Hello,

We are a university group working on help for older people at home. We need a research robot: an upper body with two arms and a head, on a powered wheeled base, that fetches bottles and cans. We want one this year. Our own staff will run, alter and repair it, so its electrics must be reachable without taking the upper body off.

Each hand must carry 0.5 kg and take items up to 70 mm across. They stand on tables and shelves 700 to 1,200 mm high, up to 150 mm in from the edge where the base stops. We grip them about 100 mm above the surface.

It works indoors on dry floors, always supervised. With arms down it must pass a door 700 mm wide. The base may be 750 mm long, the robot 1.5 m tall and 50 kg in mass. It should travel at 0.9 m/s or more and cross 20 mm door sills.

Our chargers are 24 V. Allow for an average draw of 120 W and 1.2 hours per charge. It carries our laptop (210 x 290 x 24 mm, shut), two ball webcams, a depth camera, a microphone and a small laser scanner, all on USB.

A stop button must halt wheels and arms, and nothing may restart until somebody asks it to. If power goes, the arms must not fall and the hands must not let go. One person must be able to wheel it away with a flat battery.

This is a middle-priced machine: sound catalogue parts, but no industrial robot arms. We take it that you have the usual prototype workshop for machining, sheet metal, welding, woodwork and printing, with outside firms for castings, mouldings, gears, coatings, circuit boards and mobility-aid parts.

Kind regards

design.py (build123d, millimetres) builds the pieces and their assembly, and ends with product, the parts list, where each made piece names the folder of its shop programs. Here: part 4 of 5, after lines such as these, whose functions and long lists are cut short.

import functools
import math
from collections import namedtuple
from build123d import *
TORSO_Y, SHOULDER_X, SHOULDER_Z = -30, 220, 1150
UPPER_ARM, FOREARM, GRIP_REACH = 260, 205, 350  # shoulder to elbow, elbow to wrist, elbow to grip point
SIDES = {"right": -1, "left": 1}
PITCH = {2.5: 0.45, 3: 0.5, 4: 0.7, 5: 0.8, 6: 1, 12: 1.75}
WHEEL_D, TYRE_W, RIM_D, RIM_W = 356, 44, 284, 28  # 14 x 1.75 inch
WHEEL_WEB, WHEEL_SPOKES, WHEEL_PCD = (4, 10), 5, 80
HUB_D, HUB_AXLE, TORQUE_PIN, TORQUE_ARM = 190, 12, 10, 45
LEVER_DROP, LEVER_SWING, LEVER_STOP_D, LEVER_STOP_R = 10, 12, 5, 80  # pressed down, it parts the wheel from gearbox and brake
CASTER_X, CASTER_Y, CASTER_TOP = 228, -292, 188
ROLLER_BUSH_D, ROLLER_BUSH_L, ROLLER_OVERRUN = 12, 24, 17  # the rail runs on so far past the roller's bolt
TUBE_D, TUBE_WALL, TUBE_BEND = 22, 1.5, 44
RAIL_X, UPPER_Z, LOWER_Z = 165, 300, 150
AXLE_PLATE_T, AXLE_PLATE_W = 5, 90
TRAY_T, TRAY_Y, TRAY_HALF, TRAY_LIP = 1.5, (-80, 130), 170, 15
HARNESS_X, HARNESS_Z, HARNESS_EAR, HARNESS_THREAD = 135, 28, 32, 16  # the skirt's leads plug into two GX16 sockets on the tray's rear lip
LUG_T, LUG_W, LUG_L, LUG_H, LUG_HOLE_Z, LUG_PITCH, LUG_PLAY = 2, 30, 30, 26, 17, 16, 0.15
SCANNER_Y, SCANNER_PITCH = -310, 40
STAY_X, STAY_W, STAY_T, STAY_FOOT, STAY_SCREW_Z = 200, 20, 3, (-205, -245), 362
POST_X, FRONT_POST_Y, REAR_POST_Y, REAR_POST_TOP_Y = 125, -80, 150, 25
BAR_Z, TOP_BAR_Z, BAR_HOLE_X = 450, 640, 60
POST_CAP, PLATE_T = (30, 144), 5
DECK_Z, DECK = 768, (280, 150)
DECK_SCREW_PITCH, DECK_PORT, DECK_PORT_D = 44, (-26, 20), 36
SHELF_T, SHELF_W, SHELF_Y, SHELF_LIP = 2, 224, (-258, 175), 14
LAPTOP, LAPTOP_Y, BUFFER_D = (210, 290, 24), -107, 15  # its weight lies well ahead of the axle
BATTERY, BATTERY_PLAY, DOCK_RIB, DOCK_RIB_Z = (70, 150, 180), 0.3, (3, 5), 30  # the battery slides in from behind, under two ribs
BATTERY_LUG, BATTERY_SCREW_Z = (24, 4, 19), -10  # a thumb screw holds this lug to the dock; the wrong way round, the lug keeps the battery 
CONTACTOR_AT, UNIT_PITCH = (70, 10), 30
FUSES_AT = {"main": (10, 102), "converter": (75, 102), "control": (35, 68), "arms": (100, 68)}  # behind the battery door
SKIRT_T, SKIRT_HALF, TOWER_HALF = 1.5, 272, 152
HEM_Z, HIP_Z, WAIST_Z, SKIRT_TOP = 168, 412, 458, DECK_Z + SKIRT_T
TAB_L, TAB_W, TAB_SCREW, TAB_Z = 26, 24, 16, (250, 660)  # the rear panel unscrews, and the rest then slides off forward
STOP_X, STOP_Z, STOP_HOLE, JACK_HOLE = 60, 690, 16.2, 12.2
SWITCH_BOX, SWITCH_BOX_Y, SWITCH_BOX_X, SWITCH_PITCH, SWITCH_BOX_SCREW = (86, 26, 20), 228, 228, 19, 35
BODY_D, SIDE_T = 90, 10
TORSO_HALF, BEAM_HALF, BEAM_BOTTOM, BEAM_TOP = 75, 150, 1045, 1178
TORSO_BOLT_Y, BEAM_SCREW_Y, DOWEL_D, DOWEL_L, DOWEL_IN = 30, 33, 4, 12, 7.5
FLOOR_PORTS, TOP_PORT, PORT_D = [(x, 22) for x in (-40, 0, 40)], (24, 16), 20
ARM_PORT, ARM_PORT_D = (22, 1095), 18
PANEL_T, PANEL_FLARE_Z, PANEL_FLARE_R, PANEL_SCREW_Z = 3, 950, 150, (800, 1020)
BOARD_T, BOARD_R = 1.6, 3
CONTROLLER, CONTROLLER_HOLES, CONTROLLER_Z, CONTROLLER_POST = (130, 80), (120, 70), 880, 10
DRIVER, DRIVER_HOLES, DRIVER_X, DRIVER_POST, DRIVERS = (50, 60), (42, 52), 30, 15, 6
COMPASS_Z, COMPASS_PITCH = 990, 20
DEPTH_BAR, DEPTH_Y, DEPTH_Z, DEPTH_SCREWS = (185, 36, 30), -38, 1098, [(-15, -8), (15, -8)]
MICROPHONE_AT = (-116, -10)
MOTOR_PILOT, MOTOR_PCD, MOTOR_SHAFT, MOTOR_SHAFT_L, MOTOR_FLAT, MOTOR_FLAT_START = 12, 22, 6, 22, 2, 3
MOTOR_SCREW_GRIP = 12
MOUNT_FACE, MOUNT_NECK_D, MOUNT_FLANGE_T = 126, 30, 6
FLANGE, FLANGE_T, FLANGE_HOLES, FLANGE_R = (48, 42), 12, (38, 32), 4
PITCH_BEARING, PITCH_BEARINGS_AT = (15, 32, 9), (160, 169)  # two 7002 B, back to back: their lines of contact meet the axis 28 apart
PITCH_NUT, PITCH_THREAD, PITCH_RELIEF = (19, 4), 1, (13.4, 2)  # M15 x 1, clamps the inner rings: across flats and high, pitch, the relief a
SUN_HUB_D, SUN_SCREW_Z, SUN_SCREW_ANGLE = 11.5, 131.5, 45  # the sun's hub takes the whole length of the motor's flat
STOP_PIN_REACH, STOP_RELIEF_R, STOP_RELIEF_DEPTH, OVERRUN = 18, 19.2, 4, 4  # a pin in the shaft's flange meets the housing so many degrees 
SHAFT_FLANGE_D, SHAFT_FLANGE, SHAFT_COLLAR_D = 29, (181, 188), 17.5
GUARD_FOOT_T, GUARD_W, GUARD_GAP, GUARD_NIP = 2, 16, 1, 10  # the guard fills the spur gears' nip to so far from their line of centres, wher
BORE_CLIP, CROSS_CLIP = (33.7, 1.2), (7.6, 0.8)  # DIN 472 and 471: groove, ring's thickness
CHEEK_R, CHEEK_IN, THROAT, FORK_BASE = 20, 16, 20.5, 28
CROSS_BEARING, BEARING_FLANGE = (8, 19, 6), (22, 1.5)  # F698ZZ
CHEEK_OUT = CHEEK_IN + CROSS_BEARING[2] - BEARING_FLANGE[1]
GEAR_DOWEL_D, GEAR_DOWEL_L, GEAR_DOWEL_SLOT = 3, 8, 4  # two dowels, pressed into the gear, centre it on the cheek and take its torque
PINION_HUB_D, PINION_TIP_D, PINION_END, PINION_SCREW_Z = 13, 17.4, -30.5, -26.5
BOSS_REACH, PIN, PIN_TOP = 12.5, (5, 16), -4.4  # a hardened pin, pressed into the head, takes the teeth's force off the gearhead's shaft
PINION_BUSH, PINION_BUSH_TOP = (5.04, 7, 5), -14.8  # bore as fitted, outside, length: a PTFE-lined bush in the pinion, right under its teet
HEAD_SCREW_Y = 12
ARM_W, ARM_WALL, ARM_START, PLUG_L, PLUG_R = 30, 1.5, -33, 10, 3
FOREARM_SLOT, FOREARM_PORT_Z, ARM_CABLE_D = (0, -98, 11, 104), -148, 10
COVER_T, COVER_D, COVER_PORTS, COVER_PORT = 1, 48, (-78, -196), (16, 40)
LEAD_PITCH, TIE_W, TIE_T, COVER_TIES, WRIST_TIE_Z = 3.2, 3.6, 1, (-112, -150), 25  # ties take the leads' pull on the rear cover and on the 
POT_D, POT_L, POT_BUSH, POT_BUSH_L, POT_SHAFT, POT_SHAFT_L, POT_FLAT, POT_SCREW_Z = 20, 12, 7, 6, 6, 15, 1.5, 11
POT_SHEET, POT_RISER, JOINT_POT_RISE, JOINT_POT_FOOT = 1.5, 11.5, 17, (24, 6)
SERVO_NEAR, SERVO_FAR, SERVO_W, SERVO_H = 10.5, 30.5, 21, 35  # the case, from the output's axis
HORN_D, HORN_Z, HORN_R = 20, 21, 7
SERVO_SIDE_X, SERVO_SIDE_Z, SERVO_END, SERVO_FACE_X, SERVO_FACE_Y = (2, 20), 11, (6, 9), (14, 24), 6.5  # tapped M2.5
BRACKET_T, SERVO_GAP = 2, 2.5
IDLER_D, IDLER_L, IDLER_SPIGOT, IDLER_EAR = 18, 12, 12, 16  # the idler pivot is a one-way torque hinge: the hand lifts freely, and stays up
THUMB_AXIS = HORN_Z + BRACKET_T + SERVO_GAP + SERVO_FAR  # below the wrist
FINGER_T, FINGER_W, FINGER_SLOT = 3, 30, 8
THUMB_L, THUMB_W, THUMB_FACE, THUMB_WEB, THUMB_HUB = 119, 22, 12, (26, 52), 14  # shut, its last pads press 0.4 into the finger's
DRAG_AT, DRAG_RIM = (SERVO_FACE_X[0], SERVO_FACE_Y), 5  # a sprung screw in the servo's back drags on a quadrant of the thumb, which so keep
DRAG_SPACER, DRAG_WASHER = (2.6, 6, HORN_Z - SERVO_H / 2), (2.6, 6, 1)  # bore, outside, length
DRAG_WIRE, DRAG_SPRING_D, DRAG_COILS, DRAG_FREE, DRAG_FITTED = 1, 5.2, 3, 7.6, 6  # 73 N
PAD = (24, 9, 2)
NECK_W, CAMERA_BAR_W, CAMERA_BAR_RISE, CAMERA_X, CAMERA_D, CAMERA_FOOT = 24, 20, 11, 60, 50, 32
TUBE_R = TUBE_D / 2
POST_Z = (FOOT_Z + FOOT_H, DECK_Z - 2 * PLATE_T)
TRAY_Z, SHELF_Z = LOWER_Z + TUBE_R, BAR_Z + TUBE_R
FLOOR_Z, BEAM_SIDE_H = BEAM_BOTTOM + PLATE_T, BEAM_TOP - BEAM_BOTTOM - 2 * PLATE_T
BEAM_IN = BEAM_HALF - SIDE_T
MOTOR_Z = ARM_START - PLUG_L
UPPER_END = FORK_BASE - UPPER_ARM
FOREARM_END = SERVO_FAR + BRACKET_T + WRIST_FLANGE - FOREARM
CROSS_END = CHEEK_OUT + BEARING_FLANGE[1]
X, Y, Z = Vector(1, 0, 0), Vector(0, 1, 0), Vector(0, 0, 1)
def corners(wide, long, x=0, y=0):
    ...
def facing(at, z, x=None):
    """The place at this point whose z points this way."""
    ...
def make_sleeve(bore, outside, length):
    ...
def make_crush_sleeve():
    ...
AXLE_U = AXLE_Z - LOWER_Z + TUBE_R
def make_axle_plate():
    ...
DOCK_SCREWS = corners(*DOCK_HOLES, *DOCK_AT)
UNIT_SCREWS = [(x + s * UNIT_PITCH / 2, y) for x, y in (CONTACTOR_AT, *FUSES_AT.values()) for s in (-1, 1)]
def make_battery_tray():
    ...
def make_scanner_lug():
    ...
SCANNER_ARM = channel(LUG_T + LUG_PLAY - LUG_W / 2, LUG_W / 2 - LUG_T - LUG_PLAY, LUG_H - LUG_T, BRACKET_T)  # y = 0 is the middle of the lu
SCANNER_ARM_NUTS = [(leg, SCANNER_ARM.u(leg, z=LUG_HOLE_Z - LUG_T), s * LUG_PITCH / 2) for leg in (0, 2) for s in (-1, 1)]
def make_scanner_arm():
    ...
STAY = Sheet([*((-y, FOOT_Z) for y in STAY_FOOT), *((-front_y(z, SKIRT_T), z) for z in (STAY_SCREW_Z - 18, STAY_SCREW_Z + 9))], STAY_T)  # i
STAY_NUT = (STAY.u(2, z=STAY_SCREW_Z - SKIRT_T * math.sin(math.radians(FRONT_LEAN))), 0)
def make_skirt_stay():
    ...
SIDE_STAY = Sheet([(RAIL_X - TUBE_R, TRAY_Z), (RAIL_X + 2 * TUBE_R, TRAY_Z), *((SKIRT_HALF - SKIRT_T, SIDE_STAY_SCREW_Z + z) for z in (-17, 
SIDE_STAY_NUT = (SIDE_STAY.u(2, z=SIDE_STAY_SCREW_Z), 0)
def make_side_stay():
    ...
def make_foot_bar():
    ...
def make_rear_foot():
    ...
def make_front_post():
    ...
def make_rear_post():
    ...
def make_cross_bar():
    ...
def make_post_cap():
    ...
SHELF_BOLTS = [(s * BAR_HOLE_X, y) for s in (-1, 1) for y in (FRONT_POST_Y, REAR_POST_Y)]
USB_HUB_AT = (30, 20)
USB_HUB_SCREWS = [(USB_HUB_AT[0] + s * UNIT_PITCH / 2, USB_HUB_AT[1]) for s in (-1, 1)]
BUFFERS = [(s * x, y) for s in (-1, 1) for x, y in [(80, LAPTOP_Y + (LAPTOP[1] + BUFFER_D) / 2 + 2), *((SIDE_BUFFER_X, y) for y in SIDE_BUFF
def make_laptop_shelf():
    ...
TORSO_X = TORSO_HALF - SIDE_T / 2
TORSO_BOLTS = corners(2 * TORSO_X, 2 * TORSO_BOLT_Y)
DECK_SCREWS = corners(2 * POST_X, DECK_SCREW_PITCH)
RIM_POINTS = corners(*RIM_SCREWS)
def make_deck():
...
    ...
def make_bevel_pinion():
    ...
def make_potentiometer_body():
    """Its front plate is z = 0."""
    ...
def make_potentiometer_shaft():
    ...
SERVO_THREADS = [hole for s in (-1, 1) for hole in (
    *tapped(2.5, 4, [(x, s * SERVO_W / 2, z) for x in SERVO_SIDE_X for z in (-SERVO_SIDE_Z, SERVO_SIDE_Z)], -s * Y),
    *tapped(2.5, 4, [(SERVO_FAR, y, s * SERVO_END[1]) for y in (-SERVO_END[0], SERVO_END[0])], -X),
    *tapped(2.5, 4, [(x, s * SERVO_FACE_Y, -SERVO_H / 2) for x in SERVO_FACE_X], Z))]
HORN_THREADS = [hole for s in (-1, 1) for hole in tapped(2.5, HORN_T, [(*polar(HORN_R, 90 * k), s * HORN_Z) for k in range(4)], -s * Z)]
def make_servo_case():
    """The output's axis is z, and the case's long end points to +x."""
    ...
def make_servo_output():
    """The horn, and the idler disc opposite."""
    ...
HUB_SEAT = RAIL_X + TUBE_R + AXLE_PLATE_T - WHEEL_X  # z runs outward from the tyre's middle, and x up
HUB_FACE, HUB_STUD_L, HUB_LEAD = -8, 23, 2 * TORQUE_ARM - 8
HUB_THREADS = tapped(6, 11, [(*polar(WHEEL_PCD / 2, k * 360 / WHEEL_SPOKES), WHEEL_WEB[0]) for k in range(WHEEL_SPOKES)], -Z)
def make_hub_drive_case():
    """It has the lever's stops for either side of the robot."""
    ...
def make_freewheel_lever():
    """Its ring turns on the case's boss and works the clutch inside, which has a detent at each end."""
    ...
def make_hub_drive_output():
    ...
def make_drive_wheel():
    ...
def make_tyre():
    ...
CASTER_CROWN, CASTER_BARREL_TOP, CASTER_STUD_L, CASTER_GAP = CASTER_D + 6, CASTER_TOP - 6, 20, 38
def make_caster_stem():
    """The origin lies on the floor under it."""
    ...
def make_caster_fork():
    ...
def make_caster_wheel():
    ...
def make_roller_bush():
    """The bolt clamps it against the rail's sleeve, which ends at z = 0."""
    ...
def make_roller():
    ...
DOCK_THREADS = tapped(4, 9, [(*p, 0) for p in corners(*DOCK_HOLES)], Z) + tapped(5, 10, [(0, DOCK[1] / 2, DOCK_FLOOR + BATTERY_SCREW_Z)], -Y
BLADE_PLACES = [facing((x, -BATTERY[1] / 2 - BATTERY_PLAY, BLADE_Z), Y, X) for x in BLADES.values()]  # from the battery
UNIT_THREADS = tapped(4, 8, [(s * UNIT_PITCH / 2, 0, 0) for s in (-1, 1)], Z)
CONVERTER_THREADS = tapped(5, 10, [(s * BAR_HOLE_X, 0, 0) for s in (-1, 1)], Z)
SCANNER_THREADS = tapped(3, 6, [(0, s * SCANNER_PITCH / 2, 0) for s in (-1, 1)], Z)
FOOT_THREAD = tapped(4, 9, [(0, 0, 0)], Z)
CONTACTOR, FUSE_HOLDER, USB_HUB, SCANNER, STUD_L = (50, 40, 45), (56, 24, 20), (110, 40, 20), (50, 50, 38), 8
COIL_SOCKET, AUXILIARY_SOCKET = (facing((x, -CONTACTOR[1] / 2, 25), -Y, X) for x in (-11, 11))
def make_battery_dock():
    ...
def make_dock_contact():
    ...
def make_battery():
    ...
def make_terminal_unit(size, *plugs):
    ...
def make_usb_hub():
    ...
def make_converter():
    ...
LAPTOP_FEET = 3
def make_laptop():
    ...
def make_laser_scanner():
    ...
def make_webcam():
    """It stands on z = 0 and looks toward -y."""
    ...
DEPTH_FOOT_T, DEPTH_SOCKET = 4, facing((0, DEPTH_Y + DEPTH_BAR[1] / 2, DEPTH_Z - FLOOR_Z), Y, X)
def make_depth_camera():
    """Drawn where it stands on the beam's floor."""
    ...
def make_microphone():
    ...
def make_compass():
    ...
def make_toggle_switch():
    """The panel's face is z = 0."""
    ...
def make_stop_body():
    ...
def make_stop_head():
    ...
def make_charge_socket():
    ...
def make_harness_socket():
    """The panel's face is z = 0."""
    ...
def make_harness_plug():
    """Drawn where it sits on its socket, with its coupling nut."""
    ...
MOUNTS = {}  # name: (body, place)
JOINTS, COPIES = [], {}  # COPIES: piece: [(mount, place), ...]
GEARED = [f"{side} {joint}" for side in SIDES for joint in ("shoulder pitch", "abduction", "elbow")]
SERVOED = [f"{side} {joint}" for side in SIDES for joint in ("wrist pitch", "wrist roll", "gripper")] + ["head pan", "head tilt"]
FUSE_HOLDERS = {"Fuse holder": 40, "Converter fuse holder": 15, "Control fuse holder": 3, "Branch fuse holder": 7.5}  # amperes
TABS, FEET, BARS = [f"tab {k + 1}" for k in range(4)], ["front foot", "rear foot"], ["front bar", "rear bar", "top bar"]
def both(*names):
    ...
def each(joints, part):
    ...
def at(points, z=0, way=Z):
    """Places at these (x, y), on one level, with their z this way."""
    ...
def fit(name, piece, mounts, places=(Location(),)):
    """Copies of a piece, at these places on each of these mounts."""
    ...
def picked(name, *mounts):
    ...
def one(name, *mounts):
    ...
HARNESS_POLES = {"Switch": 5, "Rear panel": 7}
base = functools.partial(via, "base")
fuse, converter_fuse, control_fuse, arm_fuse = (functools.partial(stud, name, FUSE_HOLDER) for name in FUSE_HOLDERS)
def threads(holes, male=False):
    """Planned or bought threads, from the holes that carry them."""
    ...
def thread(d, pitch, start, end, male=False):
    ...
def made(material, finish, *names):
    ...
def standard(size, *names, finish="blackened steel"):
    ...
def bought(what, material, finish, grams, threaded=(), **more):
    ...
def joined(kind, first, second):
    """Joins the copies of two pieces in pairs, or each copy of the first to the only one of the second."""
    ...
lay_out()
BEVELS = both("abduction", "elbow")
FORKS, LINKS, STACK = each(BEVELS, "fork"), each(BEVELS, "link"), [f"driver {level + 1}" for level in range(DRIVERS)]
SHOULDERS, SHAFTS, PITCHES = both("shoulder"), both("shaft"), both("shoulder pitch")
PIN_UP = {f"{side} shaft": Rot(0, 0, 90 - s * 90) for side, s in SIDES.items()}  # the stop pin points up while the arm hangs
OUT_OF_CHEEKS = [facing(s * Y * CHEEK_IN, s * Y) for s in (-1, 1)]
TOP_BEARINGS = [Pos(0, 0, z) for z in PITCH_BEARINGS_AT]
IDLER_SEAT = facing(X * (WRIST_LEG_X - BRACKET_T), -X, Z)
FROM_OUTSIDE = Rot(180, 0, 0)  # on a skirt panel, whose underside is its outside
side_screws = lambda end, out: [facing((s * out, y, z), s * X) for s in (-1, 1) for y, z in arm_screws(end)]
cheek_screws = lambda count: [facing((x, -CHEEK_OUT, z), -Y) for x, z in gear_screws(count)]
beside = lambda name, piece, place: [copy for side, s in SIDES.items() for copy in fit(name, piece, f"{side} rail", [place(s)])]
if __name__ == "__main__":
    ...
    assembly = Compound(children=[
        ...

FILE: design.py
        *fit("Axle plate", make_axle_plate(), both("hub"), [Pos(-AXLE_U, 0, HUB_SEAT - AXLE_PLATE_T)]),  # Axle plate
        *fit("Skirt stay", make_skirt_stay(), both("stay")),  # Skirt stay
        *fit("Side stay", make_side_stay(), both("side stay")),  # Side stay
        *(copy for y in (FRONT_POST_Y, REAR_POST_Y) for copy in beside("Rail sleeve", make_crush_sleeve(), lambda s: Pos(s * RAIL_X, y, UPPER_Z - TUBE_R))),  # Rail sleeve
        *fit("Rail sleeve", make_crush_sleeve(), both("strut"), [Pos(0, 0, -TUBE_D)]),  # Rail sleeve
        *fit("Battery tray", make_battery_tray(), "rear", [Pos(0, 0, TRAY_Z)]),  # Battery tray
        *fit("Scanner lug", make_scanner_lug(), "lug"),  # Scanner lug
        *fit("Caster stem", make_caster_stem(), both("stem")),  # Caster stem
        *fit("Caster fork", make_caster_fork(), both("caster")),  # Caster fork
        *fit("Caster wheel", make_caster_wheel(), both("caster wheel")),  # Caster wheel
        *fit("Hub drive case", make_hub_drive_case(), both("hub")),  # Hub drive case
        *fit("Hub drive output", make_hub_drive_output(), both("wheel")),  # Hub drive output
        *fit("Freewheel lever", make_freewheel_lever(), both("lever")),  # Freewheel lever
        *fit("Axle nut", make_lock_nut(HUB_AXLE), both("hub"), at([(0, 0)], HUB_SEAT - AXLE_PLATE_T, -Z)),  # Axle nut
        *fit("Drive wheel", make_drive_wheel(), both("wheel")),  # Drive wheel
        *fit("Tyre", make_tyre(), both("wheel")),  # Tyre
        *fit("Wheel screw, thread lock", make_cap_screw(6, 16), both("wheel"), at([hole.at[:2] for hole in HUB_THREADS], WHEEL_WEB[1])),  # Wheel screw, thread lock
        *fit("Anti-tip roller bush", make_roller_bush(), both("strut")),  # Anti-tip roller bush
        *fit("Anti-tip roller", make_roller(), both("roller")),  # Anti-tip roller
        *fit("Roller bolt", make_cap_screw(6, 55), both("strut"), [Pos(0, 0, ROLLER_BUSH_L)]),  # Roller bolt
        *fit("Roller nut", make_lock_nut(6), both("strut"), at([(0, 0)], -TUBE_D, -Z)),  # Roller nut
        *fit("Battery dock", make_battery_dock(), "dock"),  # Battery dock
        *fit("Dock contact", make_dock_contact(), "battery", BLADE_PLACES),  # Dock contact
        *fit("Battery", make_battery(), "battery"),  # Battery
        *fit("Battery screw", make_thumb_screw(), "battery", [facing((0, BATTERY[1] / 2 + BATTERY_LUG[1], BATTERY_SCREW_Z), Y)]),  # Battery screw
        *fit("Contactor", make_terminal_unit(CONTACTOR, COIL_SOCKET, AUXILIARY_SOCKET), "base", at([CONTACTOR_AT], TRAY_Z + TRAY_T)),  # Contactor
        *fit("Fuse holder", make_terminal_unit(FUSE_HOLDER), "base", at([FUSES_AT["main"]], TRAY_Z + TRAY_T)),  # Fuse holder
        *fit("Converter fuse holder", make_terminal_unit(FUSE_HOLDER), "base", at([FUSES_AT["converter"]], TRAY_Z + TRAY_T)),  # Converter fuse holder
        *fit("Control fuse holder", make_terminal_unit(FUSE_HOLDER), "base", at([FUSES_AT["control"]], TRAY_Z + TRAY_T)),  # Control fuse holder
        *fit("Branch fuse holder", make_terminal_unit(FUSE_HOLDER), "base", at([FUSES_AT["arms"]], TRAY_Z + TRAY_T)),  # Branch fuse holder
        *fit("Switch socket", make_harness_socket(), "right harness"),  # Switch socket
        *fit("Switch plug", make_harness_plug(), "right harness"),  # Switch plug
        *fit("Rear panel socket", make_harness_socket(), "left harness"),  # Rear panel socket
        *fit("Rear panel plug", make_harness_plug(), "left harness"),  # Rear panel plug
        *fit("Harness socket nut", make_panel_nut(HARNESS_THREAD, 19, 3), both("harness"), at([(0, 0)], -TRAY_T, -Z)),  # Harness socket nut
        *fit("Tray screw", make_button_screw(4, 8), "base", at(DOCK_SCREWS + UNIT_SCREWS, TRAY_Z, -Z)),  # Tray screw
        *fit("Scanner arm", make_scanner_arm(), "scanner arm"),  # Scanner arm
        *fit("Lug screw", make_button_screw(4, 8), "lug", [facing((s * LUG_W / 2, k * LUG_PITCH / 2, LUG_HOLE_Z), s * X) for s in (-1, 1) for k in (-1, 1)]),  # Lug screw
        *fit("Laser scanner", make_laser_scanner(), "base", at([(0, SCANNER_Y)], TRAY_Z + LUG_T, -Z)),  # Laser scanner
        *fit("Scanner screw", make_button_screw(3, 6), "base", at([(0, SCANNER_Y + s * SCANNER_PITCH / 2) for s in (-1, 1)], TRAY_Z + LUG_T + BRACKET_T)),  # Scanner screw

        *fit("Foot bar", make_foot_bar(), "front foot"),  # Foot bar
        *beside("Rear foot", make_rear_foot(), lambda s: MOUNTS["rear foot"][1] * Rot(0, 0, 90 - s * 90)),  # Rear foot
        *beside("Front post", make_front_post(), lambda s: Pos(s * POST_X, 0, 0)),  # Front post
        *beside("Rear post", make_rear_post(), lambda s: Pos(s * POST_X, 0, 0)),  # Rear post
        *beside("Post cap", make_post_cap(), lambda s: Pos(s * POST_X, TORSO_Y, POST_Z[1])),  # Post cap
        *fit("Cross bar", make_cross_bar(), BARS),  # Cross bar
        *fit("Tower sleeve", make_crush_sleeve(), FEET, at([(-RAIL_X, 0), (RAIL_X, 0)])),  # Tower sleeve
        *fit("Tower sleeve", make_crush_sleeve(), BARS, at([(-BAR_HOLE_X, 0), (BAR_HOLE_X, 0)], -TUBE_R)),  # Tower sleeve
        *fit("Foot bolt", make_cap_screw(6, 55), FEET, at([(-RAIL_X, 0), (RAIL_X, 0)], TUBE_D)),  # Foot bolt
        *fit("Foot nut", make_lock_nut(6), FEET, at([(-RAIL_X, 0), (RAIL_X, 0)], -TUBE_D, -Z)),  # Foot nut
        *fit("Converter", make_converter(), "top bar", at([(0, 0)], -TUBE_R, -Z)),  # Converter
        *fit("Converter screw", make_button_screw(5, 30), "top bar", at([(-BAR_HOLE_X, 0), (BAR_HOLE_X, 0)], TUBE_R)),  # Converter screw
        *fit("Laptop shelf", make_laptop_shelf(), "rear", [Pos(0, 0, SHELF_Z)]),  # Laptop shelf
        *fit("Shelf bolt", make_button_screw(5, 35), "base", at(SHELF_BOLTS, SHELF_Z + SHELF_T)),  # Shelf bolt
        *fit("Shelf nut", make_lock_nut(5), "base", at(SHELF_BOLTS, BAR_Z - TUBE_R, -Z)),  # Shelf nut
        *fit("USB hub", make_usb_hub(), "base", at([USB_HUB_AT], SHELF_Z, -Z)),  # USB hub
        *fit("Laptop buffer", make_buffer(), "base", at(BUFFERS, SHELF_Z + SHELF_T)),  # Laptop buffer
        *fit("Shelf screw", make_button_screw(4, 8), "base", at(USB_HUB_SCREWS, SHELF_Z + SHELF_T) + at(BUFFERS, SHELF_Z, -Z)),  # Shelf screw
        *fit("Laptop", make_laptop(), "base", at([(0, LAPTOP_Y)], SHELF_Z + SHELF_T + LAPTOP_FEET)),  # Laptop
        *fit("Deck", make_deck(), "torso", [Pos(0, 0, DECK_Z - PLATE_T)]),  # Deck
        *fit("Deck grommet", make_grommet(DECK_PORT_D, PLATE_T), "torso", at([DECK_PORT], DECK_Z - PLATE_T)),  # Deck grommet
        *fit("Deck screw", make_sunk_screw(5, 10), "torso", at(DECK_SCREWS, DECK_Z)),  # Deck screw

        *fit("Skirt front", make_skirt_front(), "front"),  # Skirt front
        *fit("Skirt rear", make_skirt_rear(), "rear"),  # Skirt rear
        *fit("Skirt left flank", make_skirt_flank(1), "left flank"),  # Skirt left flank
        *fit("Skirt right flank", make_skirt_flank(-1), "right flank"),  # Skirt right flank
        *fit("Skirt screw", make_button_screw(4, 8), "torso", at(RIM_POINTS, SKIRT_TOP)),  # Skirt screw
        *fit("Skirt screw", make_button_screw(4, 8), "front", [FRONT.place(1, *p) * FROM_OUTSIDE for p in STAY_SCREWS]),  # Skirt screw
        *fit("Skirt screw", make_button_screw(4, 8), "rear", [REAR.place(0, *p) * FROM_OUTSIDE for p in REAR_SCREWS]),  # Skirt screw
        *fit("Skirt screw", make_button_screw(4, 8), both("side stay"), [SIDE_STAY.place(2, *SIDE_STAY_NUT, -SKIRT_T) * FROM_OUTSIDE]),  # Skirt screw
        *fit("Skirt tab", make_skirt_tab(), TABS),  # Skirt tab
        *fit("Tab screw", make_button_screw(4, 6), TABS, [facing((-SKIRT_T, 0, TAB_SCREW), -X)]),  # Tab screw
        *fit("Hatch", make_hatch(), "hatch"),  # Hatch
        *fit("Hatch screw", make_button_screw(4, 6), "hatch", at(HATCH_SCREWS, SKIRT_T)),  # Hatch screw
        *fit("Battery door", make_battery_door(), "door"),  # Battery door
        *fit("Hatch screw", make_button_screw(4, 6), "door", [DOOR.place(0, *p) * FROM_OUTSIDE for p in DOOR_SCREWS]),  # Hatch screw
        *fit("Clinch nut", make_clinch_nut(), "door", [REAR.place(0, *p, SKIRT_T) for p in DOOR_SCREWS]),  # Clinch nut
        *fit("Clinch nut", make_clinch_nut(), "hatch", at(HATCH_SCREWS, -SKIRT_T, -Z)),  # Clinch nut
        *fit("Clinch nut", make_clinch_nut(), "switch box", at(SWITCH_BOX_SCREWS, -SKIRT_T, -Z)),  # Clinch nut
        *fit("Clinch nut", make_clinch_nut(), TABS, [facing((SKIRT_T, 0, TAB_SCREW), X)]),  # Clinch nut
        *fit("Clinch nut", make_clinch_nut(), both("stay"), [STAY.place(2, *STAY_NUT, STAY_T)]),  # Clinch nut
        *fit("Clinch nut", make_clinch_nut(), both("side stay"), [SIDE_STAY.place(2, *SIDE_STAY_NUT, STAY_T)]),  # Clinch nut
        *fit("Clinch nut", make_clinch_nut(), "scanner arm", [SCANNER_ARM.place(*nut, BRACKET_T) for nut in SCANNER_ARM_NUTS]),  # Clinch nut
        *fit("Switch box", make_switch_box(), "switch box"),  # Switch box
        *fit("Switch box screw", make_button_screw(4, 25), "switch box", at(SWITCH_BOX_SCREWS, SWITCH_BOX[2])),  # Switch box screw
        *fit("Toggle switch", make_toggle_switch(), "switch box", at([(-SWITCH_PITCH, 0), (0, 0)], SWITCH_BOX[2])),  # Toggle switch
        *fit("Start switch", make_toggle_switch(), "switch box", at([(SWITCH_PITCH, 0)], SWITCH_BOX[2])),  # Start switch
        *fit("Toggle nut", make_panel_nut(6, 8, 2), "switch box", at([(k * SWITCH_PITCH, 0) for k in (-1, 0, 1)], SWITCH_BOX[2])),  # Toggle nut
        *fit("Stop button body", make_stop_body(), "stop", [Pos(0, -STOP_X, 0)]),  # Stop button body
        *fit("Stop button head", make_stop_head(), "stop", [Pos(0, -STOP_X, 0)]),  # Stop button head
        *fit("Stop button nut", make_panel_nut(16, 20, 4), "stop", at([(0, -STOP_X)], -SKIRT_T, -Z)),  # Stop button nut
        *fit("Charge socket", make_charge_socket(), "stop", [Pos(0, STOP_X, 0)]),  # Charge socket
        *fit("Charge socket nut", make_panel_nut(12, 14, 2), "stop", at([(0, STOP_X)], -SKIRT_T, -Z)),  # Charge socket nut

        *fit("Torso side", make_torso_side(), both("torso")),  # Torso side
        *fit("Dowel", make_dowel(), both("torso"), [facing((0, DOWEL_IN - DOWEL_L, SIDE_T / 2), Y)]),  # Dowel
        *fit("Torso foot screw", make_cap_screw(5, 16), "torso", at(TORSO_BOLTS, DECK_Z - PLATE_T, -Z)),  # Torso foot screw
        *fit("Torso top screw", make_cap_screw(5, 16), "torso", at(TORSO_BOLTS, FLOOR_Z)),  # Torso top screw
        *fit("Torso panel", make_torso_panel(), "torso", [facing(s * Y * BODY_D / 2, s * Y, -s * X) for s in (-1, 1)]),  # Torso panel
        *fit("Panel screw", make_button_screw(3, 10), "torso", [facing((x, y, z), Y * y) for x, y in corners(2 * TORSO_X, BODY_D + 2 * PANEL_T) for z in PANEL_SCREW_Z]),  # Panel screw
        *fit("Driver board", make_driver_board(), STACK),  # Driver board
        *fit("Driver post", make_standoff(DRIVER_POST), STACK, at(corners(*DRIVER_HOLES), -DRIVER_POST)),  # Driver post
        *fit("Controller board", make_controller_board(), "controller"),  # Controller board
        *fit("Compass", make_compass(), "compass"),  # Compass
        *fit("Board post", make_standoff(CONTROLLER_POST), "controller", at(corners(*CONTROLLER_HOLES), -CONTROLLER_POST)),  # Board post
        *fit("Board post", make_standoff(CONTROLLER_POST), "compass", at([(-COMPASS_PITCH / 2, 0), (COMPASS_PITCH / 2, 0)], -CONTROLLER_POST)),  # Board post
        *fit("Board screw", make_button_screw(3, 6), STACK[-1], at(corners(*DRIVER_HOLES), BOARD_T)),  # Board screw
        *fit("Board screw", make_button_screw(3, 6), "controller", at(corners(*CONTROLLER_HOLES), BOARD_T)),  # Board screw
        *fit("Board screw", make_button_screw(3, 6), "compass", at([(-COMPASS_PITCH / 2, 0), (COMPASS_PITCH / 2, 0)], BOARD_T)),  # Board screw
        *fit("Beam floor", make_beam_floor(), "torso", [Pos(0, 0, BEAM_BOTTOM)]),  # Beam floor
        *fit("Beam side", make_beam_side(), both("beam side")),  # Beam side
        *fit("Beam top", make_beam_top(), "beam top"),  # Beam top
        *fit("Beam grommet", make_grommet(PORT_D, PLATE_T), "torso", at(FLOOR_PORTS, BEAM_BOTTOM)),  # Beam grommet
        *fit("Beam grommet", make_grommet(PORT_D, PLATE_T), "beam top", at([TOP_PORT])),  # Beam grommet
        *fit("Side grommet", make_grommet(ARM_PORT_D, SIDE_T), both("beam side"), at([ARM_PORT_AT])),  # Side grommet
        *fit("Cable tie", make_cable_tie(), "torso", [facing((s * (BEAM_IN - 1.5), *ARM_PORT), -s * X, s * Y) for s in (-1, 1)]),  # Cable tie
        *fit("Beam screw", make_button_screw(4, 12), "torso", at(BEAM_SCREWS, BEAM_TOP) + at(BEAM_SCREWS, BEAM_BOTTOM, -Z)),  # Beam screw
        *fit("Depth camera", make_depth_camera(), "torso", [Pos(0, 0, FLOOR_Z)]),  # Depth camera
        *fit("Depth camera screw", make_button_screw(4, 8), "torso", at(DEPTH_SCREWS, FLOOR_Z + DEPTH_FOOT_T)),  # Depth camera screw
        *fit("Microphone", make_microphone(), "torso", at([MICROPHONE_AT], FLOOR_Z)),  # Microphone
        *fit("Microphone screw", make_button_screw(4, 12), "torso", at([MICROPHONE_AT], BEAM_BOTTOM, -Z)),  # Microphone screw

        *fit("Gearmotor case", make_gearmotor_case(), each(GEARED, "motor")),  # Gearmotor case
        *fit("Gearmotor shaft", make_gearmotor_shaft(), each(GEARED, "rotor")),  # Gearmotor shaft
        *fit("Motor screw, thread lock", make_cap_screw(2.5, 16), each(PITCHES, "motor"), at(MOUNT_SCREWS, MOTOR_SCREW_GRIP)),  # Motor screw, thread lock
        *fit("Motor screw, thread lock", make_cap_screw(2.5, 16), each(BEVELS, "motor"), at(HEAD_MOTOR_SCREWS, MOTOR_SCREW_GRIP)),  # Motor screw, thread lock
        *fit("Potentiometer body", make_potentiometer_body(), each(GEARED, "pot")),  # Potentiometer body
        *fit("Potentiometer shaft", make_potentiometer_shaft(), each(GEARED, "wiper")),  # Potentiometer shaft
        *fit("Potentiometer nut", make_panel_nut(POT_BUSH, 10, 2), each(PITCHES, "pot"), [Pos(0, 0, POT_SHEET + GUARD_FOOT_T)]),  # Potentiometer nut
        *fit("Potentiometer nut", make_panel_nut(POT_BUSH, 10, 2), each(BEVELS, "pot"), [Pos(0, 0, POT_SHEET)]),  # Potentiometer nut
        *fit("Pot set screw, thread lock", make_set_screw(5), each(GEARED, "wiper"), [facing((POT_FLAT + 5, 0, POT_SCREW_Z), X)]),  # Pot set screw, thread lock
        *fit("Pot bracket screw", make_button_screw(3, 6), both("pot foot"), at(PITCH_POT_SCREWS, POT_SHEET)),  # Pot bracket screw
        *fit("Pot bracket screw", make_button_screw(3, 6), FORKS, [facing((x, CHEEK_OUT + POT_SHEET, z), Y) for z, x in JOINT_POT_SCREWS]),  # Pot bracket screw

        *fit("Motor mount", make_motor_mount(), SHOULDERS),  # Motor mount
        *fit("Planetary ring", make_planetary_ring(), SHOULDERS),  # Planetary ring
        *fit("Planetary sun", make_planetary_sun(), each(PITCHES, "rotor"), [Pos(0, 0, -MOUNT_FACE)]),  # Planetary sun
        *fit("Sun set screw, thread lock", make_set_screw(3), each(PITCHES, "rotor"), [facing((MOTOR_FLAT + 3, 0, SUN_SCREW_Z - MOUNT_FACE), X)]),  # Sun set screw, thread lock
        *fit("Planet carrier", make_planet_carrier(), SHAFTS),  # Planet carrier
        *fit("Pitch housing", make_pitch_housing(), SHOULDERS),  # Pitch housing
        *fit("Housing screw", make_cap_screw(4, 30), SHOULDERS, at(corners(*FLANGE_HOLES), BEAM_HALF + FLANGE_T)),  # Housing screw
        *fit("Pitch bearing outer ring", make_outer_ring(*PITCH_BEARING), SHOULDERS, TOP_BEARINGS),  # Pitch bearing outer ring
        *fit("Pitch bearing inner ring", make_inner_ring(*PITCH_BEARING), SHAFTS, TOP_BEARINGS),  # Pitch bearing inner ring
        *fit("Housing circlip", make_circlip(*BORE_CLIP, -3.2, -5.4), SHOULDERS, [Pos(0, 0, PITCH_BEARINGS_AT[0] - BORE_CLIP[1])]),  # Housing circlip
        *(copy for shaft, turn in PIN_UP.items() for copy in fit("Pitch shaft", make_pitch_shaft(), shaft, [turn])),  # Pitch shaft
        *(copy for shaft, turn in PIN_UP.items() for copy in fit("Stop pin", make_dowel(), shaft, [turn * facing((0, STOP_PIN_REACH - DOWEL_L, sum(SHAFT_FLANGE) / 2), Y)])),  # Stop pin
        *fit("Pitch nut, thread lock", make_panel_nut(PITCH_BEARING[0], *PITCH_NUT), SHAFTS, at([(0, 0)], PITCH_BEARINGS_AT[0], -Z)),  # Pitch nut, thread lock
        *fit("Shoulder gear", make_shoulder_gear(), SHAFTS, [Pos(0, 0, SHAFT_FLANGE[1])]),  # Shoulder gear
        *fit("Pitch pot bracket", make_pitch_pot_bracket(), both("pot foot")),  # Pitch pot bracket
        *fit("Pot gear", make_pot_gear(), each(PITCHES, "wiper")),  # Pot gear
        *fit("Gear guard", make_gear_guard(), each(PITCHES, "pot")),  # Gear guard
        *fit("Shoulder yoke", make_shoulder_yoke(), both("abduction fork")),  # Shoulder yoke
        *fit("Yoke screw, thread lock", make_sunk_screw(4, 16), SHAFTS, at(YOKE_SCREWS, SHOULDER_X - THROAT)),  # Yoke screw, thread lock

        *fit("Elbow fork", make_elbow_fork(), both("elbow fork")),  # Elbow fork
        *fit("Bevel gear", make_bevel_gear(), FORKS, [facing((0, 0, 0), Y, -Z)]),  # Bevel gear
        *fit("Gear screw, thread lock", make_button_screw(3, 10), both("abduction fork"), cheek_screws(YOKE_GEAR_SCREWS)),  # Gear screw, thread lock
        *fit("Gear screw, thread lock", make_button_screw(3, 10), both("elbow fork"), cheek_screws(ELBOW_GEAR_SCREWS)),  # Gear screw, thread lock
        *fit("Gear dowel", make_dowel(GEAR_DOWEL_D, GEAR_DOWEL_L), FORKS, [facing((x, GEAR_DOWEL_L - CHEEK_OUT, z), -Y) for x, z in GEAR_DOWELS]),  # Gear dowel
        *fit("Cross bearing outer ring", make_outer_ring(*CROSS_BEARING, BEARING_FLANGE), FORKS, OUT_OF_CHEEKS),  # Cross bearing outer ring
        *fit("Cross bearing inner ring", make_inner_ring(*CROSS_BEARING), LINKS, OUT_OF_CHEEKS),  # Cross bearing inner ring
        *fit("Joint pot bracket", make_joint_pot_bracket(), FORKS, [facing(Y * CHEEK_OUT, Y, Z)]),  # Joint pot bracket
        *fit("Motor head", make_motor_head(), LINKS),  # Motor head
        *fit("Bevel pinion", make_bevel_pinion(), each(BEVELS, "rotor"), [Pos(0, 0, -MOTOR_Z)]),  # Bevel pinion
        *fit("Pinion set screw, thread lock", make_set_screw(4), each(BEVELS, "rotor"), [facing((MOTOR_FLAT + 4, 0, PINION_SCREW_Z - MOTOR_Z), X)]),  # Pinion set screw, thread lock
        *fit("Pinion bush", make_sleeve(*PINION_BUSH), each(BEVELS, "rotor"), [Pos(0, 0, PINION_BUSH_TOP - PINION_BUSH[2] - MOTOR_Z)]),  # Pinion bush
        *fit("Pinion pin", make_dowel(*PIN), LINKS, [Pos(0, 0, PIN_TOP - PIN[1])]),  # Pinion pin
        *fit("Gear spacer", make_gear_spacer(), LINKS, [facing(-Y * CHEEK_IN, Y)]),  # Gear spacer
        *fit("Cross shaft", make_cross_shaft(), LINKS, [facing((0, 0, 0), Y, -Z)]),  # Cross shaft
        *fit("Cross circlip", make_circlip(*CROSS_CLIP, 1.3, 3.2), LINKS, [facing(-Y * (CROSS_END + CROSS_CLIP[1]), Y)]),  # Cross circlip
        *fit("Head set screw, thread lock", make_set_screw(5), LINKS[:2], [facing((-CROSS_FLATS / 2 - 5, HEAD_SCREW_Y, 0), -X)]),  # Head set screw, thread lock
        *fit("Head set screw, thread lock", make_set_screw(5), LINKS[2:], [facing((CROSS_FLATS / 2 + 5, HEAD_SCREW_Y, 0), X)]),  # Head set screw, thread lock
        *fit("Upper arm tube", make_upper_arm_tube(), both("abduction link")),  # Upper arm tube
        *fit("Front arm cover", make_front_arm_cover(), both("abduction link"), [facing(-Y * COVER_D / 2, Y, -X)]),  # Front arm cover
        *fit("Rear arm cover", make_rear_arm_cover(), both("abduction link"), [facing(Y * COVER_D / 2, -Y, X)]),  # Rear arm cover
        *fit("Cover grommet", make_oval_grommet(), both("abduction link"), [facing((0, COVER_D / 2, z), -Y, X) for z in COVER_PORTS]),  # Cover grommet
        *fit("Cover tie", make_cover_tie(), both("abduction link"), [Pos(0, 0, z) for z in COVER_TIES]),  # Cover tie
        *fit("Forearm tube", make_forearm_tube(), both("elbow link")),  # Forearm tube
        *fit("Arm grommet", make_grommet(ARM_CABLE_D, ARM_WALL), both("elbow link"), [facing((0, ARM_W / 2 - ARM_WALL, FOREARM_PORT_Z), Y)]),  # Arm grommet
        *fit("Arm screw, thread lock", make_button_screw(3, 8), both("abduction link"), side_screws(UPPER_END, ARM_W / 2 + COVER_T)),  # Arm screw, thread lock
        *fit("Arm screw, thread lock", make_button_screw(3, 8), both("elbow link"), side_screws(FOREARM_END, ARM_W / 2)),  # Arm screw, thread lock

        *fit("Wrist plug", make_wrist_plug(), both("elbow link"), [Pos(0, 0, FOREARM_END)]),  # Wrist plug
        *fit("Wrist bracket", make_wrist_bracket(), both("wrist bracket")),  # Wrist bracket
        *fit("Wrist screw", make_button_screw(4, 12), both("wrist bracket"), at(WRIST_PLUG_SCREWS, SERVO_FAR, -Z)),  # Wrist screw
        *(copy for side, s in SIDES.items() for copy in fit("Wrist tie", make_wrist_tie(), f"{side} wrist bracket", at([(0, 0)], WRIST_TIE_Z, s * Z))),  # Wrist tie
        *fit("Right idler body", make_idler_body(), "right wrist bracket", [IDLER_SEAT]),  # Right idler body
        *fit("Left idler body", make_idler_body(), "left wrist bracket", [IDLER_SEAT]),  # Left idler body
        *fit("Right idler shaft", make_idler_shaft(), "right cradle", [Pos(0, 0, CRADLE_AXIS) * IDLER_SEAT]),  # Right idler shaft
        *fit("Left idler shaft", make_idler_shaft(), "left cradle", [Pos(0, 0, CRADLE_AXIS) * IDLER_SEAT]),  # Left idler shaft
        *fit("Idler screw", make_button_screw(4, 6), both("wrist bracket"), [IDLER_SEAT * Pos(IDLER_EAR, 0, BRACKET_T)]),  # Idler screw
        *fit("Clinch nut", make_clinch_nut(), both("wrist bracket"), [WRIST.place(0, *WRIST_IDLER_NUT) * FROM_OUTSIDE]),  # Clinch nut
        *fit("Wrist cradle", make_wrist_cradle(), both("cradle")),  # Wrist cradle
        *fit("Servo case", make_servo_case(), each(SERVOED, "case")),  # Servo case
        *fit("Servo output", make_servo_output(), each(SERVOED, "horn")),  # Servo output
        *fit("Horn screw, thread lock", make_button_screw(2.5, 5), each(SERVOED, "horn"), at([(-HORN_R, 0), (HORN_R, 0)], HORN_Z + BRACKET_T)),  # Horn screw, thread lock
        *fit("Horn screw, thread lock", make_button_screw(2.5, 5), [*both("gripper horn"), "head tilt horn"], at([(-HORN_R, 0), (HORN_R, 0)], -HORN_Z - BRACKET_T, -Z)),  # Horn screw, thread lock
        *fit("Servo screw", make_button_screw(2.5, 5), [*both("wrist pitch case"), "head tilt case"], [facing((SERVO_FAR + BRACKET_T, y, z), X) for y, z in corners(2 * SERVO_END[0], 2 * SERVO_END[1])]),  # Servo screw
        *fit("Servo screw", make_button_screw(2.5, 5), both("cradle"), at([(x, s * SERVO_SIDE_Z) for x in SERVO_SIDE_X for s in (-1, 1)], 0, -Z)),  # Servo screw
        *fit("Servo screw", make_button_screw(2.5, 5), both("gripper case"), [facing((SERVO_SIDE_X[1], y, z), Y * y) for y, z in corners(SERVO_W + 2 * BRACKET_T, 2 * SERVO_SIDE_Z)]),  # Servo screw
        *fit("Palm bracket", make_palm_bracket(), both("hand"), at([(0, 0)], THUMB_AXIS - HORN_Z, -Z)),  # Palm bracket
        *fit("Finger", make_finger(), both("hand")),  # Finger

        *fit("Finger screw", make_button_screw(2.5, 6), both("gripper case"), [facing((SERVO_SIDE_X[0], -SERVO_W / 2 - FINGER_T, s * SERVO_SIDE_Z), -Y) for s in (-1, 1)]),  # Finger screw
        *fit("Thumb", make_thumb(), both("thumb")),  # Thumb
        *fit("Drag spacer", make_sleeve(*DRAG_SPACER), both("gripper case"), at([DRAG_AT], -SERVO_H / 2, -Z)),  # Drag spacer
        *fit("Drag washer", make_sleeve(*DRAG_WASHER), both("gripper case"), at([DRAG_AT], -HORN_Z - BRACKET_T, -Z)),  # Drag washer
        *fit("Drag spring", make_drag_spring(), both("gripper case"), at([DRAG_AT], -HORN_Z - BRACKET_T - DRAG_WASHER[2], -Z)),  # Drag spring
        *fit("Drag screw, thread lock", make_cap_screw(2.5, 16), both("gripper case"), at([DRAG_AT], -HORN_Z - BRACKET_T - DRAG_WASHER[2] - DRAG_FITTED, -Z)),  # Drag screw, thread lock
        *fit("Grip pad", make_grip_pad(), both("hand"), [FINGER.place(leg, FINGER.spans[leg][0] + PAD[0] / 2 + start, s * (FINGER_W + FINGER_SLOT) / 4, -PAD[2]) for leg, start in ((2, 1), (3, 6)) for s in (-1, 1)]),  # Grip pad
        *fit("Grip pad", make_grip_pad(), both("thumb"), [Pos(x, y, -PAD[2]) * Rot(0, 0, 90) for x, y in corners(THUMB_W / 2, PAD[0] + 2, 0, THUMB_L - PAD[0] - 1)]),  # Grip pad

        *fit("Pan servo screw", make_button_screw(2.5, 8), "torso", at(PAN_SCREWS, BEAM_TOP - PLATE_T, -Z)),  # Pan servo screw
        *fit("Neck bracket", make_neck_bracket(), "neck"),  # Neck bracket
        *fit("Camera bar", make_camera_bar(), "head"),  # Camera bar
        *fit("Webcam", make_webcam(), "head", at([(-CAMERA_X, 0), (CAMERA_X, 0)], CAMERA_BAR_RISE + BRACKET_T)),  # Webcam
        *fit("Webcam screw", make_button_screw(4, 10), "head", at([(-CAMERA_X, 0), (CAMERA_X, 0)], CAMERA_BAR_RISE, -Z)),  # Webcam screw
    ])

    GEARMOTOR = "DC gear motor 26 mm, 24 V, 20 W, 297:1, 25 rpm, 3.4 N m, with suppression capacitors and a power-off holding brake 0.015 N m, 24 V, 1.8 W"
    HUB_DRIVE = "wheelchair hub drive, AC servo motor 24 V, 120 W, gearbox 25:1, 15 N m, 55 rpm, encoder, spring brake 1.2 N m, release clutch with a hand lever and detent"
    SERVO = "robot servo 41 x 21 x 35, 7.4 V, 3.2 N m stall, aluminium case, metal gears, potentiometer, horn and idler disc; its current falls back to 1 A after 2 s of stall"
    PLANETARY = "planetary reducer set 3:1, ring 40 mm, hardened steel, 16 N m lasting and 25 at peak, sun with a hub"
    POT = "conductive plastic potentiometer 20 mm, 10k linear, 340 deg, D shaft 6, M7, locating peg"
    CASTER = "wheelchair caster 150 x 30 with ball bearings, stem M12 x 20, 60 kg"
    WHEEL = "wheelchair wheel 14 x 1.75, five spokes, with solid tyre"
    STOP = "mushroom emergency stop button, latching, two opening contacts 24 V 3 A, M16"
    TOGGLE, JACK = "toggle switch M6, changeover, 6 A 30 V DC", "GX12 charging socket, 3 poles, 5 A"
    ROLLER = "wheelchair anti-tip roller 60 x 20, polyurethane, on a steel bush for M6, 60 kg"
    ANGULAR = "angular contact ball bearing 7002 B, 15 x 32 x 9, 40 deg, sealed, 3.5 kN static, one of a pair matched back to back"
    F698, HARDENED = "flanged ball bearing F698ZZ, 8 x 19 x 6", "hardened steel 16MnCr5"
    DOCK_UNIT = "battery dock with two-channel wheel controller 24 V, 2 x 15 A, brake outputs, fused charging input with a thermistor line, USB"
    RED, BLACK, GREY, SILVER, YELLOW = "#a8261c paint", "#1c1c1e paint", "#989b96 paint", "aluminium", "#d9a21b anodised aluminium"
    grip = FINGER.place(2, FINGER.u(2, z=FOREARM + THUMB_AXIS - GRIP_REACH))
    LEVERS = {f"{side} freewheel": [one("Freewheel lever", f"{side} lever"), one("Hub drive case", f"{side} hub")] for side in SIDES}
    wheel_speed = math.degrees(1000 / (WHEEL_D / 2))  # 1 m/s

    product = {
        "name": "Dual-arm wheeled assistive robot",
        "yearly": 1,
        "pieces": {
            **made("mild steel S235", RED, "Right upper rail", "Left upper rail", "Right lower rail", "Left lower rail", "Cross tube", "Caster socket", "Rail cap", "Axle plate", "Skirt stay", "Side stay", "Battery tray", "Scanner lug"),
            **made("mild steel S235", BLACK, "Foot bar", "Rear foot", "Front post", "Rear post", "Post cap", "Cross bar"),
            **{name: {"folder": "crush_sleeve", "material": "mild steel S235", "finish": finish} for name, finish in (("Rail sleeve", RED), ("Tower sleeve", BLACK))},
            **made("aluminium 5052-H32", GREY, "Skirt front", "Skirt rear", "Skirt tab", "Skirt left flank", "Skirt right flank", "Hatch", "Battery door"),
            **made("aluminium 5052-H32", SILVER, "Scanner arm", "Laptop shelf", "Pitch pot bracket", "Joint pot bracket", "Front arm cover", "Rear arm cover", "Camera bar"),
            **made("aluminium 5052-H32", "black anodised aluminium", "Wrist bracket", "Wrist cradle", "Thumb"),
            **made("aluminium 5052-H32", YELLOW, "Palm bracket", "Neck bracket"),
            **made("aluminium 5052-H32", SILVER, "Finger"),
            **made("aluminium 6061-T6", SILVER, "Deck", "Torso side", "Beam floor", "Beam side", "Beam top", "Motor mount", "Pitch housing", "Shoulder yoke", "Elbow fork", "Motor head", "Wrist plug"),
            **made("aluminium 6063-T6", SILVER, "Upper arm tube", "Forearm tube"),
            **made("steel C45", "blackened steel", "Pitch shaft", "Cross shaft"),
            **made("brass C360", "brass", "Shoulder gear", "Pot gear", "Gear spacer"),
            **made("spring steel", "blackened steel", "Drag spring"),
            **made("acrylic", "clear", "Torso panel"),
            **made("PA12", "black plastic", "Switch box", "Gear guard"),
            **made("rubber NBR", "dark grey rubber", "Grip pad"),
            **made("FR4", "green", "Controller board", "Driver board"),
            "Gearmotor case": bought(GEARMOTOR, "steel", "black paint", 230, threads(MOTOR_THREADS)),
            "Gearmotor shaft": bought(GEARMOTOR, "steel C45", "steel", 8),
            "Planetary ring": bought(PLANETARY, "steel", "steel", 22),
            "Planetary sun": bought(PLANETARY, "steel", "steel", 18, threads(SUN_THREADS)),
            "Planet carrier": bought(PLANETARY, "steel", "steel", 40),
            # A stock 2.5:1 pair with hardened teeth and soft hubs, which its seller shortens, bores, reams and taps
            "Bevel gear": bought("bevel gear module 1, 40 teeth, case-hardened to 60 HRC, six M3, two dowel holes", HARDENED, "blackened steel", 62, threads(BEVEL_THREADS)),
            "Bevel pinion": bought("bevel pinion module 1, 16 teeth, case-hardened to 60 HRC, bore 6 with a flat in the hub, seat 7 in the nose", HARDENED, "blackened steel", 13, threads(PINION_THREADS)),
            "Pinion bush": bought("wrapped composite bush 5 x 7 x 5, lined with bronze and PTFE, self-lubricating, 3.5 kN", "steel", "bronze", 0.7),
            "Pinion pin": bought("hardened dowel pin 5 h6 x 16, ground, 60 HRC", "bearing steel 100Cr6", "steel", 2.4),
            "Potentiometer body": bought(POT, "pa6", "#1f6b3a plastic", 12, [thread(POT_BUSH, 0.75, 0, POT_BUSH_L, True)]),
            "Potentiometer shaft": bought(POT, "stainless steel 304", "steel", 4),
            "Potentiometer nut": bought("panel nut M7 x 0.75", "brass", "nickel", 1, [thread(POT_BUSH, 0.75, 0, 2)]),
            "Servo case": bought(SERVO, "aluminium", "black anodised aluminium", 60, threads(SERVO_THREADS)),
            "Servo output": bought(SERVO, "aluminium", "black anodised aluminium", 7, threads(HORN_THREADS)),
            "Hub drive case": bought(HUB_DRIVE, "aluminium", "#a9adb0 paint", 2900, [thread(HUB_AXLE, PITCH[HUB_AXLE], HUB_SEAT - 2, HUB_SEAT - HUB_STUD_L, True)]),
            "Hub drive output": bought(HUB_DRIVE, "steel", "#a9adb0 paint", 700, threads(HUB_THREADS)),
            "Freewheel lever": bought(HUB_DRIVE, "aluminium", "black paint", 55),
            "Drive wheel": bought(WHEEL, "pa6, glass-filled", "#b4b6b2 plastic", 800),
            "Tyre": bought(WHEEL, "polyurethane", "#8f918e rubber", 750),
            # The stems are screwed into their sockets with thread lock
            "Caster stem": bought(CASTER, "steel", "zinc steel", 58, [thread(12, PITCH[12], CASTER_TOP, CASTER_TOP + CASTER_STUD_L, True)]),
            "Caster fork": bought(CASTER, "steel", BLACK, 330),
            "Caster wheel": bought(CASTER, "polyurethane", "black rubber", 330),
            "Anti-tip roller bush": bought(ROLLER, "steel", "zinc steel", 19),
            "Anti-tip roller": bought(ROLLER, "polyurethane", "#8f918e rubber", 60),
            "Battery": bought("NiMH wheelchair battery 24 V, 6.7 Ah, with its protection, and a thermistor on a third contact", "abs", "#b9bcbd plastic", 2900),
            "Battery screw": bought("flat knurled thumb screw M5 x 12", "steel", "zinc steel", 8, [thread(5, PITCH[5], 0, -12, True)]),
            "Battery dock": bought(DOCK_UNIT, "abs", "black plastic", 1100, threads(DOCK_THREADS)),
            "Dock contact": bought(DOCK_UNIT, "brass", "nickel", 2),
            "Contactor": bought("DC contactor 30 A, coil 24 V with its diode, two auxiliary closing contacts", "pa6", "black plastic", 140, threads(UNIT_THREADS)),
            **{name: bought(f"fuse holder with blade fuse {amperes} A", "pa6", "black plastic", 35, threads(UNIT_THREADS)) for name, amperes in FUSE_HOLDERS.items()},
            **{f"{name} socket": bought(f"GX16 panel socket, {poles} poles, 5 A", "zinc", "nickel", 9, [thread(HARNESS_THREAD, 1, -9, 0, True), thread(HARNESS_THREAD, 1, 2, 8, True)]) for name, poles in HARNESS_POLES.items()},
            **{f"{name} plug": bought(f"GX16 cable plug, {poles} poles, 5 A, with its cord grip", "zinc", "nickel", 16, [thread(HARNESS_THREAD, 1, 3, 8)]) for name, poles in HARNESS_POLES.items()},
            "Harness socket nut": bought("panel nut M16 x 1", "brass", "nickel", 2.5, [thread(HARNESS_THREAD, 1, 0, 3)]),
            "Converter": bought("DC-DC converter 24 V to 7.4 V 20 A and 19 V 3.5 A, with an enable input", "steel", "#d8cfa4 paint", 560, threads(CONVERTER_THREADS)),
            "Laptop": bought("laptop 12 inch, 19 V 45 W", "abs", "#2a2a2c plastic", 1500),
            "USB hub": bought("USB hub, seven ports, 7 to 24 V", "aluminium", "black paint", 130, threads(UNIT_THREADS)),
            "Laser scanner": bought("laser range scanner 240 deg, 5.6 m, USB 2.5 W", "pc", "black plastic", 160, threads(SCANNER_THREADS)),
            "Webcam": bought("ball webcam 1.4 megapixel, USB", "abs", "black plastic", 55, threads(FOOT_THREAD)),
            "Depth camera": bought("depth camera bar with stand, USB 2.5 W", "abs", "#17151f plastic", 210),
            "Microphone": bought("gooseneck microphone, USB", "abs", "#55575a plastic", 35, threads(tapped(4, 8, [(0, 0, 0)], Z))),
            "Compass": bought("compass module, I2C, 5 V", "FR4", "blue plastic", 4),
            **{name: bought(what, "steel", "blackened steel", 6, [thread(6, 0.75, -SWITCH_TOP_T, 5, True)]) for name, what in (("Toggle switch", TOGGLE), ("Start switch", f"{TOGGLE}, spring return"))},
            "Toggle nut": bought("panel nut M6 x 0.75", "brass", "blackened steel", 0.5, [thread(6, 0.75, 0, 2)]),
            "Stop button body": bought(STOP, "pa6", "yellow plastic", 10, [thread(16, 1, -10, 0, True)]),
            "Stop button head": bought(STOP, "pa6", "red plastic", 6),
            "Stop button nut": bought("panel nut M16 x 1", "pa6", "grey plastic", 1.5, [thread(16, 1, 0, 4)]),
            "Charge socket": bought(JACK, "brass", "nickel", 7, [thread(12, 1, -10, 0, True)]),
            "Charge socket nut": bought("panel nut M12 x 1", "brass", "nickel", 1, [thread(12, 1, 0, 2)]),
            "Pitch bearing outer ring": bought(ANGULAR, "bearing steel 100Cr6", "steel", 22),
            "Pitch bearing inner ring": bought(ANGULAR, "bearing steel 100Cr6", "steel", 10),
            "Cross bearing outer ring": bought(F698, "bearing steel 100Cr6", "steel", 6),
            "Cross bearing inner ring": bought(F698, "bearing steel 100Cr6", "steel", 2.4),
            "Housing circlip": bought("bore circlip DIN 472 32 x 1.2", "spring steel", "blackened steel", 2.2, flexible=True),
            "Pitch nut, thread lock": bought("thin nut M15 x 1, 19 across flats, 4 high", "steel", "blackened steel", 4, [thread(PITCH_BEARING[0], PITCH_THREAD, 0, PITCH_NUT[1])]),
            "Cross circlip": bought("shaft circlip DIN 471 8 x 0.8", "spring steel", "blackened steel", 0.2, flexible=True),
            **{name: bought(f"cable grommet for a hole of {hole} in a panel of {panel}", "rubber", "black rubber", grams)
               for name, hole, panel, grams in (("Deck grommet", DECK_PORT_D, PLATE_T, 3), ("Beam grommet", PORT_D, PLATE_T, 1.6), ("Side grommet", ARM_PORT_D, SIDE_T, 2), ("Arm grommet", ARM_CABLE_D, ARM_WALL, 0.5))},
            "Tube plug": bought("ribbed end plug for round tube 22 x 1.5", "ldpe", "black plastic", 2),
            "Cover grommet": bought("oval cable grommet for a slot of 16 x 40 in a panel of 1", "rubber", "black rubber", 0.9),
            "Cable tie": bought("cable tie 4.8 wide", "pa6", "black plastic", 0.5),
            **{name: bought(f"cable tie {TIE_W} wide", "pa6", "black plastic", 0.4) for name in ("Cover tie", "Wrist tie")},
            "Laptop buffer": bought("rubber buffer 15 x 15 with a steel M4 socket", "rubber", "black rubber", 5, threads(FOOT_THREAD)),
            **{f"{side} idler {part}": bought(f"one-way torque hinge 18 x 12, 1 N m {sense} and free the other way, shaft 8 with two flats", material, finish, grams)
               for side, sense in (("Right", "clockwise"), ("Left", "anticlockwise")) for part, material, finish, grams in (("body", "zinc", "black paint", 18), ("shaft", "steel", "steel", 6))},
            "Drag spacer": bought("nylon spacer 2.6 x 6 x 3.5", "pa6", "black plastic", 0.1),
            "Drag washer": bought("nylon washer 2.6 x 6 x 1", "pa6", "black plastic", 0.03),
            **{name: bought(f"nickel-plated board spacer {length} long, M3 stud and M3 socket", "brass", "nickel", 0.22 * length, [thread(3, PITCH[3], 0, -6, True), thread(3, PITCH[3], length, length - 6)])
               for name, length in (("Driver post", DRIVER_POST), ("Board post", CONTROLLER_POST))},
            **standard("ISO2338 4x12", "Dowel", "Stop pin", finish="steel"),
            **standard("ISO2338 3x8", "Gear dowel", finish="steel"),
            **standard("CLINCH M4", "Clinch nut", finish="zinc steel"),
            **standard("ISO7380 M4x6", "Idler screw"),
            **standard("ISO7040 M5", "Shelf nut", finish="zinc steel"),
            **standard("ISO7040 M6", "Foot nut", "Roller nut", finish="zinc steel"),
            **standard("ISO7040 M12", "Axle nut", finish="zinc steel"),
            **standard("ISO4026 M3x3", "Sun set screw, thread lock"),
            **standard("ISO4026 M3x4", "Pinion set screw, thread lock"),
            **standard("ISO4026 M3x5", "Pot set screw, thread lock", "Head set screw, thread lock"),
            **standard("ISO4762 M2.5x16", "Motor screw, thread lock", "Drag screw, thread lock"),
            **standard("ISO4762 M4x30", "Housing screw", finish="steel"),
            **standard("ISO4762 M5x16", "Torso foot screw", "Torso top screw", finish="steel"),
            **standard("ISO4762 M6x16", "Wheel screw, thread lock", finish="steel"),
            **standard("ISO4762 M6x55", "Foot bolt", "Roller bolt"),
            **standard("ISO10642 M5x10", "Deck screw", finish="steel"),
            **standard("ISO7380 M2.5x5", "Horn screw, thread lock", "Servo screw"),
            **standard("ISO7380 M2.5x6", "Finger screw"),
            **standard("ISO7380 M2.5x8", "Pan servo screw"),
            **standard("ISO7380 M3x6", "Scanner screw", "Board screw", "Pot bracket screw", finish="steel"),
            **standard("ISO7380 M3x8", "Arm screw, thread lock", finish="steel"),
            **standard("ISO7380 M3x10", "Gear screw, thread lock"),
            **standard("ISO7380 M3x10", "Panel screw", finish="steel"),
            **standard("ISO7380 M4x6", "Tab screw", "Hatch screw", finish="steel"),
            **standard("ISO7380 M4x8", "Tray screw", "Lug screw", "Shelf screw", "Skirt screw", "Depth camera screw", finish="steel"),
            **standard("ISO7380 M4x10", "Webcam screw", finish="steel"),
            **standard("ISO7380 M4x12", "Beam screw", "Microphone screw", "Wrist screw", finish="steel"),
            **standard("ISO10642 M4x16", "Yoke screw, thread lock"),
            **standard("ISO7380 M4x25", "Switch box screw"),
            **standard("ISO7380 M5x30", "Converter screw"),
            **standard("ISO7380 M5x35", "Shelf bolt"),
        },
        "bodies": {body: [copy for name in COPIES for copy in picked(name, *(m for m in MOUNTS if MOUNTS[m][0] == body))] for body in dict.fromkeys(body for body, _ in MOUNTS.values())},
        "joins": [
            # TIG welds of the two frames and of the skirt
            *([one(piece, f"{side} {on}"), f"{side.title()} upper rail-1", "weld"] for side in SIDES for piece, on in (("Caster socket", "stem"), ("Rail cap", "rail"), ("Axle plate", "hub"), ("Skirt stay", "stay"))),
            *([sleeve, f"{side.title()} upper rail-1", "weld"] for side in SIDES for sleeve in picked("Rail sleeve", f"{side} rail")),
            *([copy, f"{side.title()} lower rail-1", "weld"] for side in SIDES for copy in (f"{side.title()} upper rail-1", one("Axle plate", f"{side} hub"), *picked("Cross tube"), "Battery tray-1", one("Rail sleeve", f"{side} strut"), one("Side stay", f"{side} side stay"))),
            ["Scanner lug-1", "Cross tube-1", "weld"],
            *([post, copy, "weld"] for post in picked("Front post") for copy in ("Foot bar-1", "Cross bar-1")),
            *([post, copy, "weld"] for post in picked("Rear post") for copy in ("Cross bar-2", "Cross bar-3")), *joined("weld", "Rear post", "Rear foot"),
            *joined("weld", "Front post", "Post cap"), *joined("weld", "Rear post", "Post cap"),
            *([sleeve, one(bar, on), "weld"] for bar, mounts in (("Foot bar", FEET[:1]), ("Cross bar", BARS)) for on in mounts for sleeve in picked("Tower sleeve", on)),
            *([sleeve, rear_foot, "weld"] for sleeve, rear_foot in zip(picked("Tower sleeve", "rear foot"), picked("Rear foot"))),
            *([f"Skirt {side} flank-1", "Skirt front-1", "weld"] for side in SIDES), *joined("weld", "Skirt tab", "Skirt rear"),
            # Press fits; the bearings' other seats are push fits between shoulders, circlips and nuts
            *([nut, f"{sheet}-1", "press"] for on, sheet in (("hatch", "Skirt rear"), ("door", "Skirt rear"), ("switch box", "Skirt right flank"), ("scanner arm", "Scanner arm")) for nut in picked("Clinch nut", on)),
            *([one("Clinch nut", on), one(sheet, on), "press"] for sheet, mounts in (("Skirt tab", TABS), ("Skirt stay", both("stay")), ("Side stay", both("side stay")), ("Wrist bracket", both("wrist bracket"))) for on in mounts),
            *([one("Tube plug", f"{side} rail"), f"{side.title()} lower rail-1", "press"] for side in SIDES),
            *joined("press", "Dowel", "Torso side"), *joined("press", "Pinion pin", "Motor head"), *joined("press", "Pinion bush", "Bevel pinion"),
            *joined("press", "Gear dowel", "Bevel gear"), *joined("press", "Stop pin", "Pitch shaft"), *joined("press", "Planet carrier", "Pitch shaft"),
            *([copy, one(fork, on), "press"] for side in SIDES for fork, on in (("Shoulder yoke", f"{side} abduction fork"), ("Elbow fork", f"{side} elbow fork"))
              for copy in picked("Cross bearing outer ring", on)),
            *joined("snap", "Housing circlip", "Pitch housing"), *joined("snap", "Cross circlip", "Cross shaft"),
            *([pad, one(piece, on), "glue"] for side in SIDES for piece, on in (("Finger", f"{side} hand"), ("Thumb", f"{side} thumb")) for pad in picked("Grip pad", on)),
            *joined("snap", "Deck grommet", "Deck"), *joined("snap", "Arm grommet", "Forearm tube"), *joined("snap", "Side grommet", "Beam side"), *joined("snap", "Cover grommet", "Rear arm cover"),
            *([grommet, plate, "snap"] for on, plate in (("torso", "Beam floor-1"), ("beam top", "Beam top-1")) for grommet in picked("Beam grommet", on)),
            *joined("tie", "Cover tie", "Rear arm cover"), *([one("Wrist tie", f"{side} wrist bracket"), one("Servo case", f"{side} wrist pitch case"), "tie"] for side in SIDES),
            ["Laptop-1", "Laptop shelf-1", "rests"],
        ],
        "joints": [{**joint, "holds_by": LEVERS[joint["name"]]} if joint["name"] in LEVERS else joint for joint in JOINTS],
        "stops": [{"joint": joint, "at": end, "between": pair} for joint, pair in LEVERS.items() for end in (0, LEVER_SWING)],
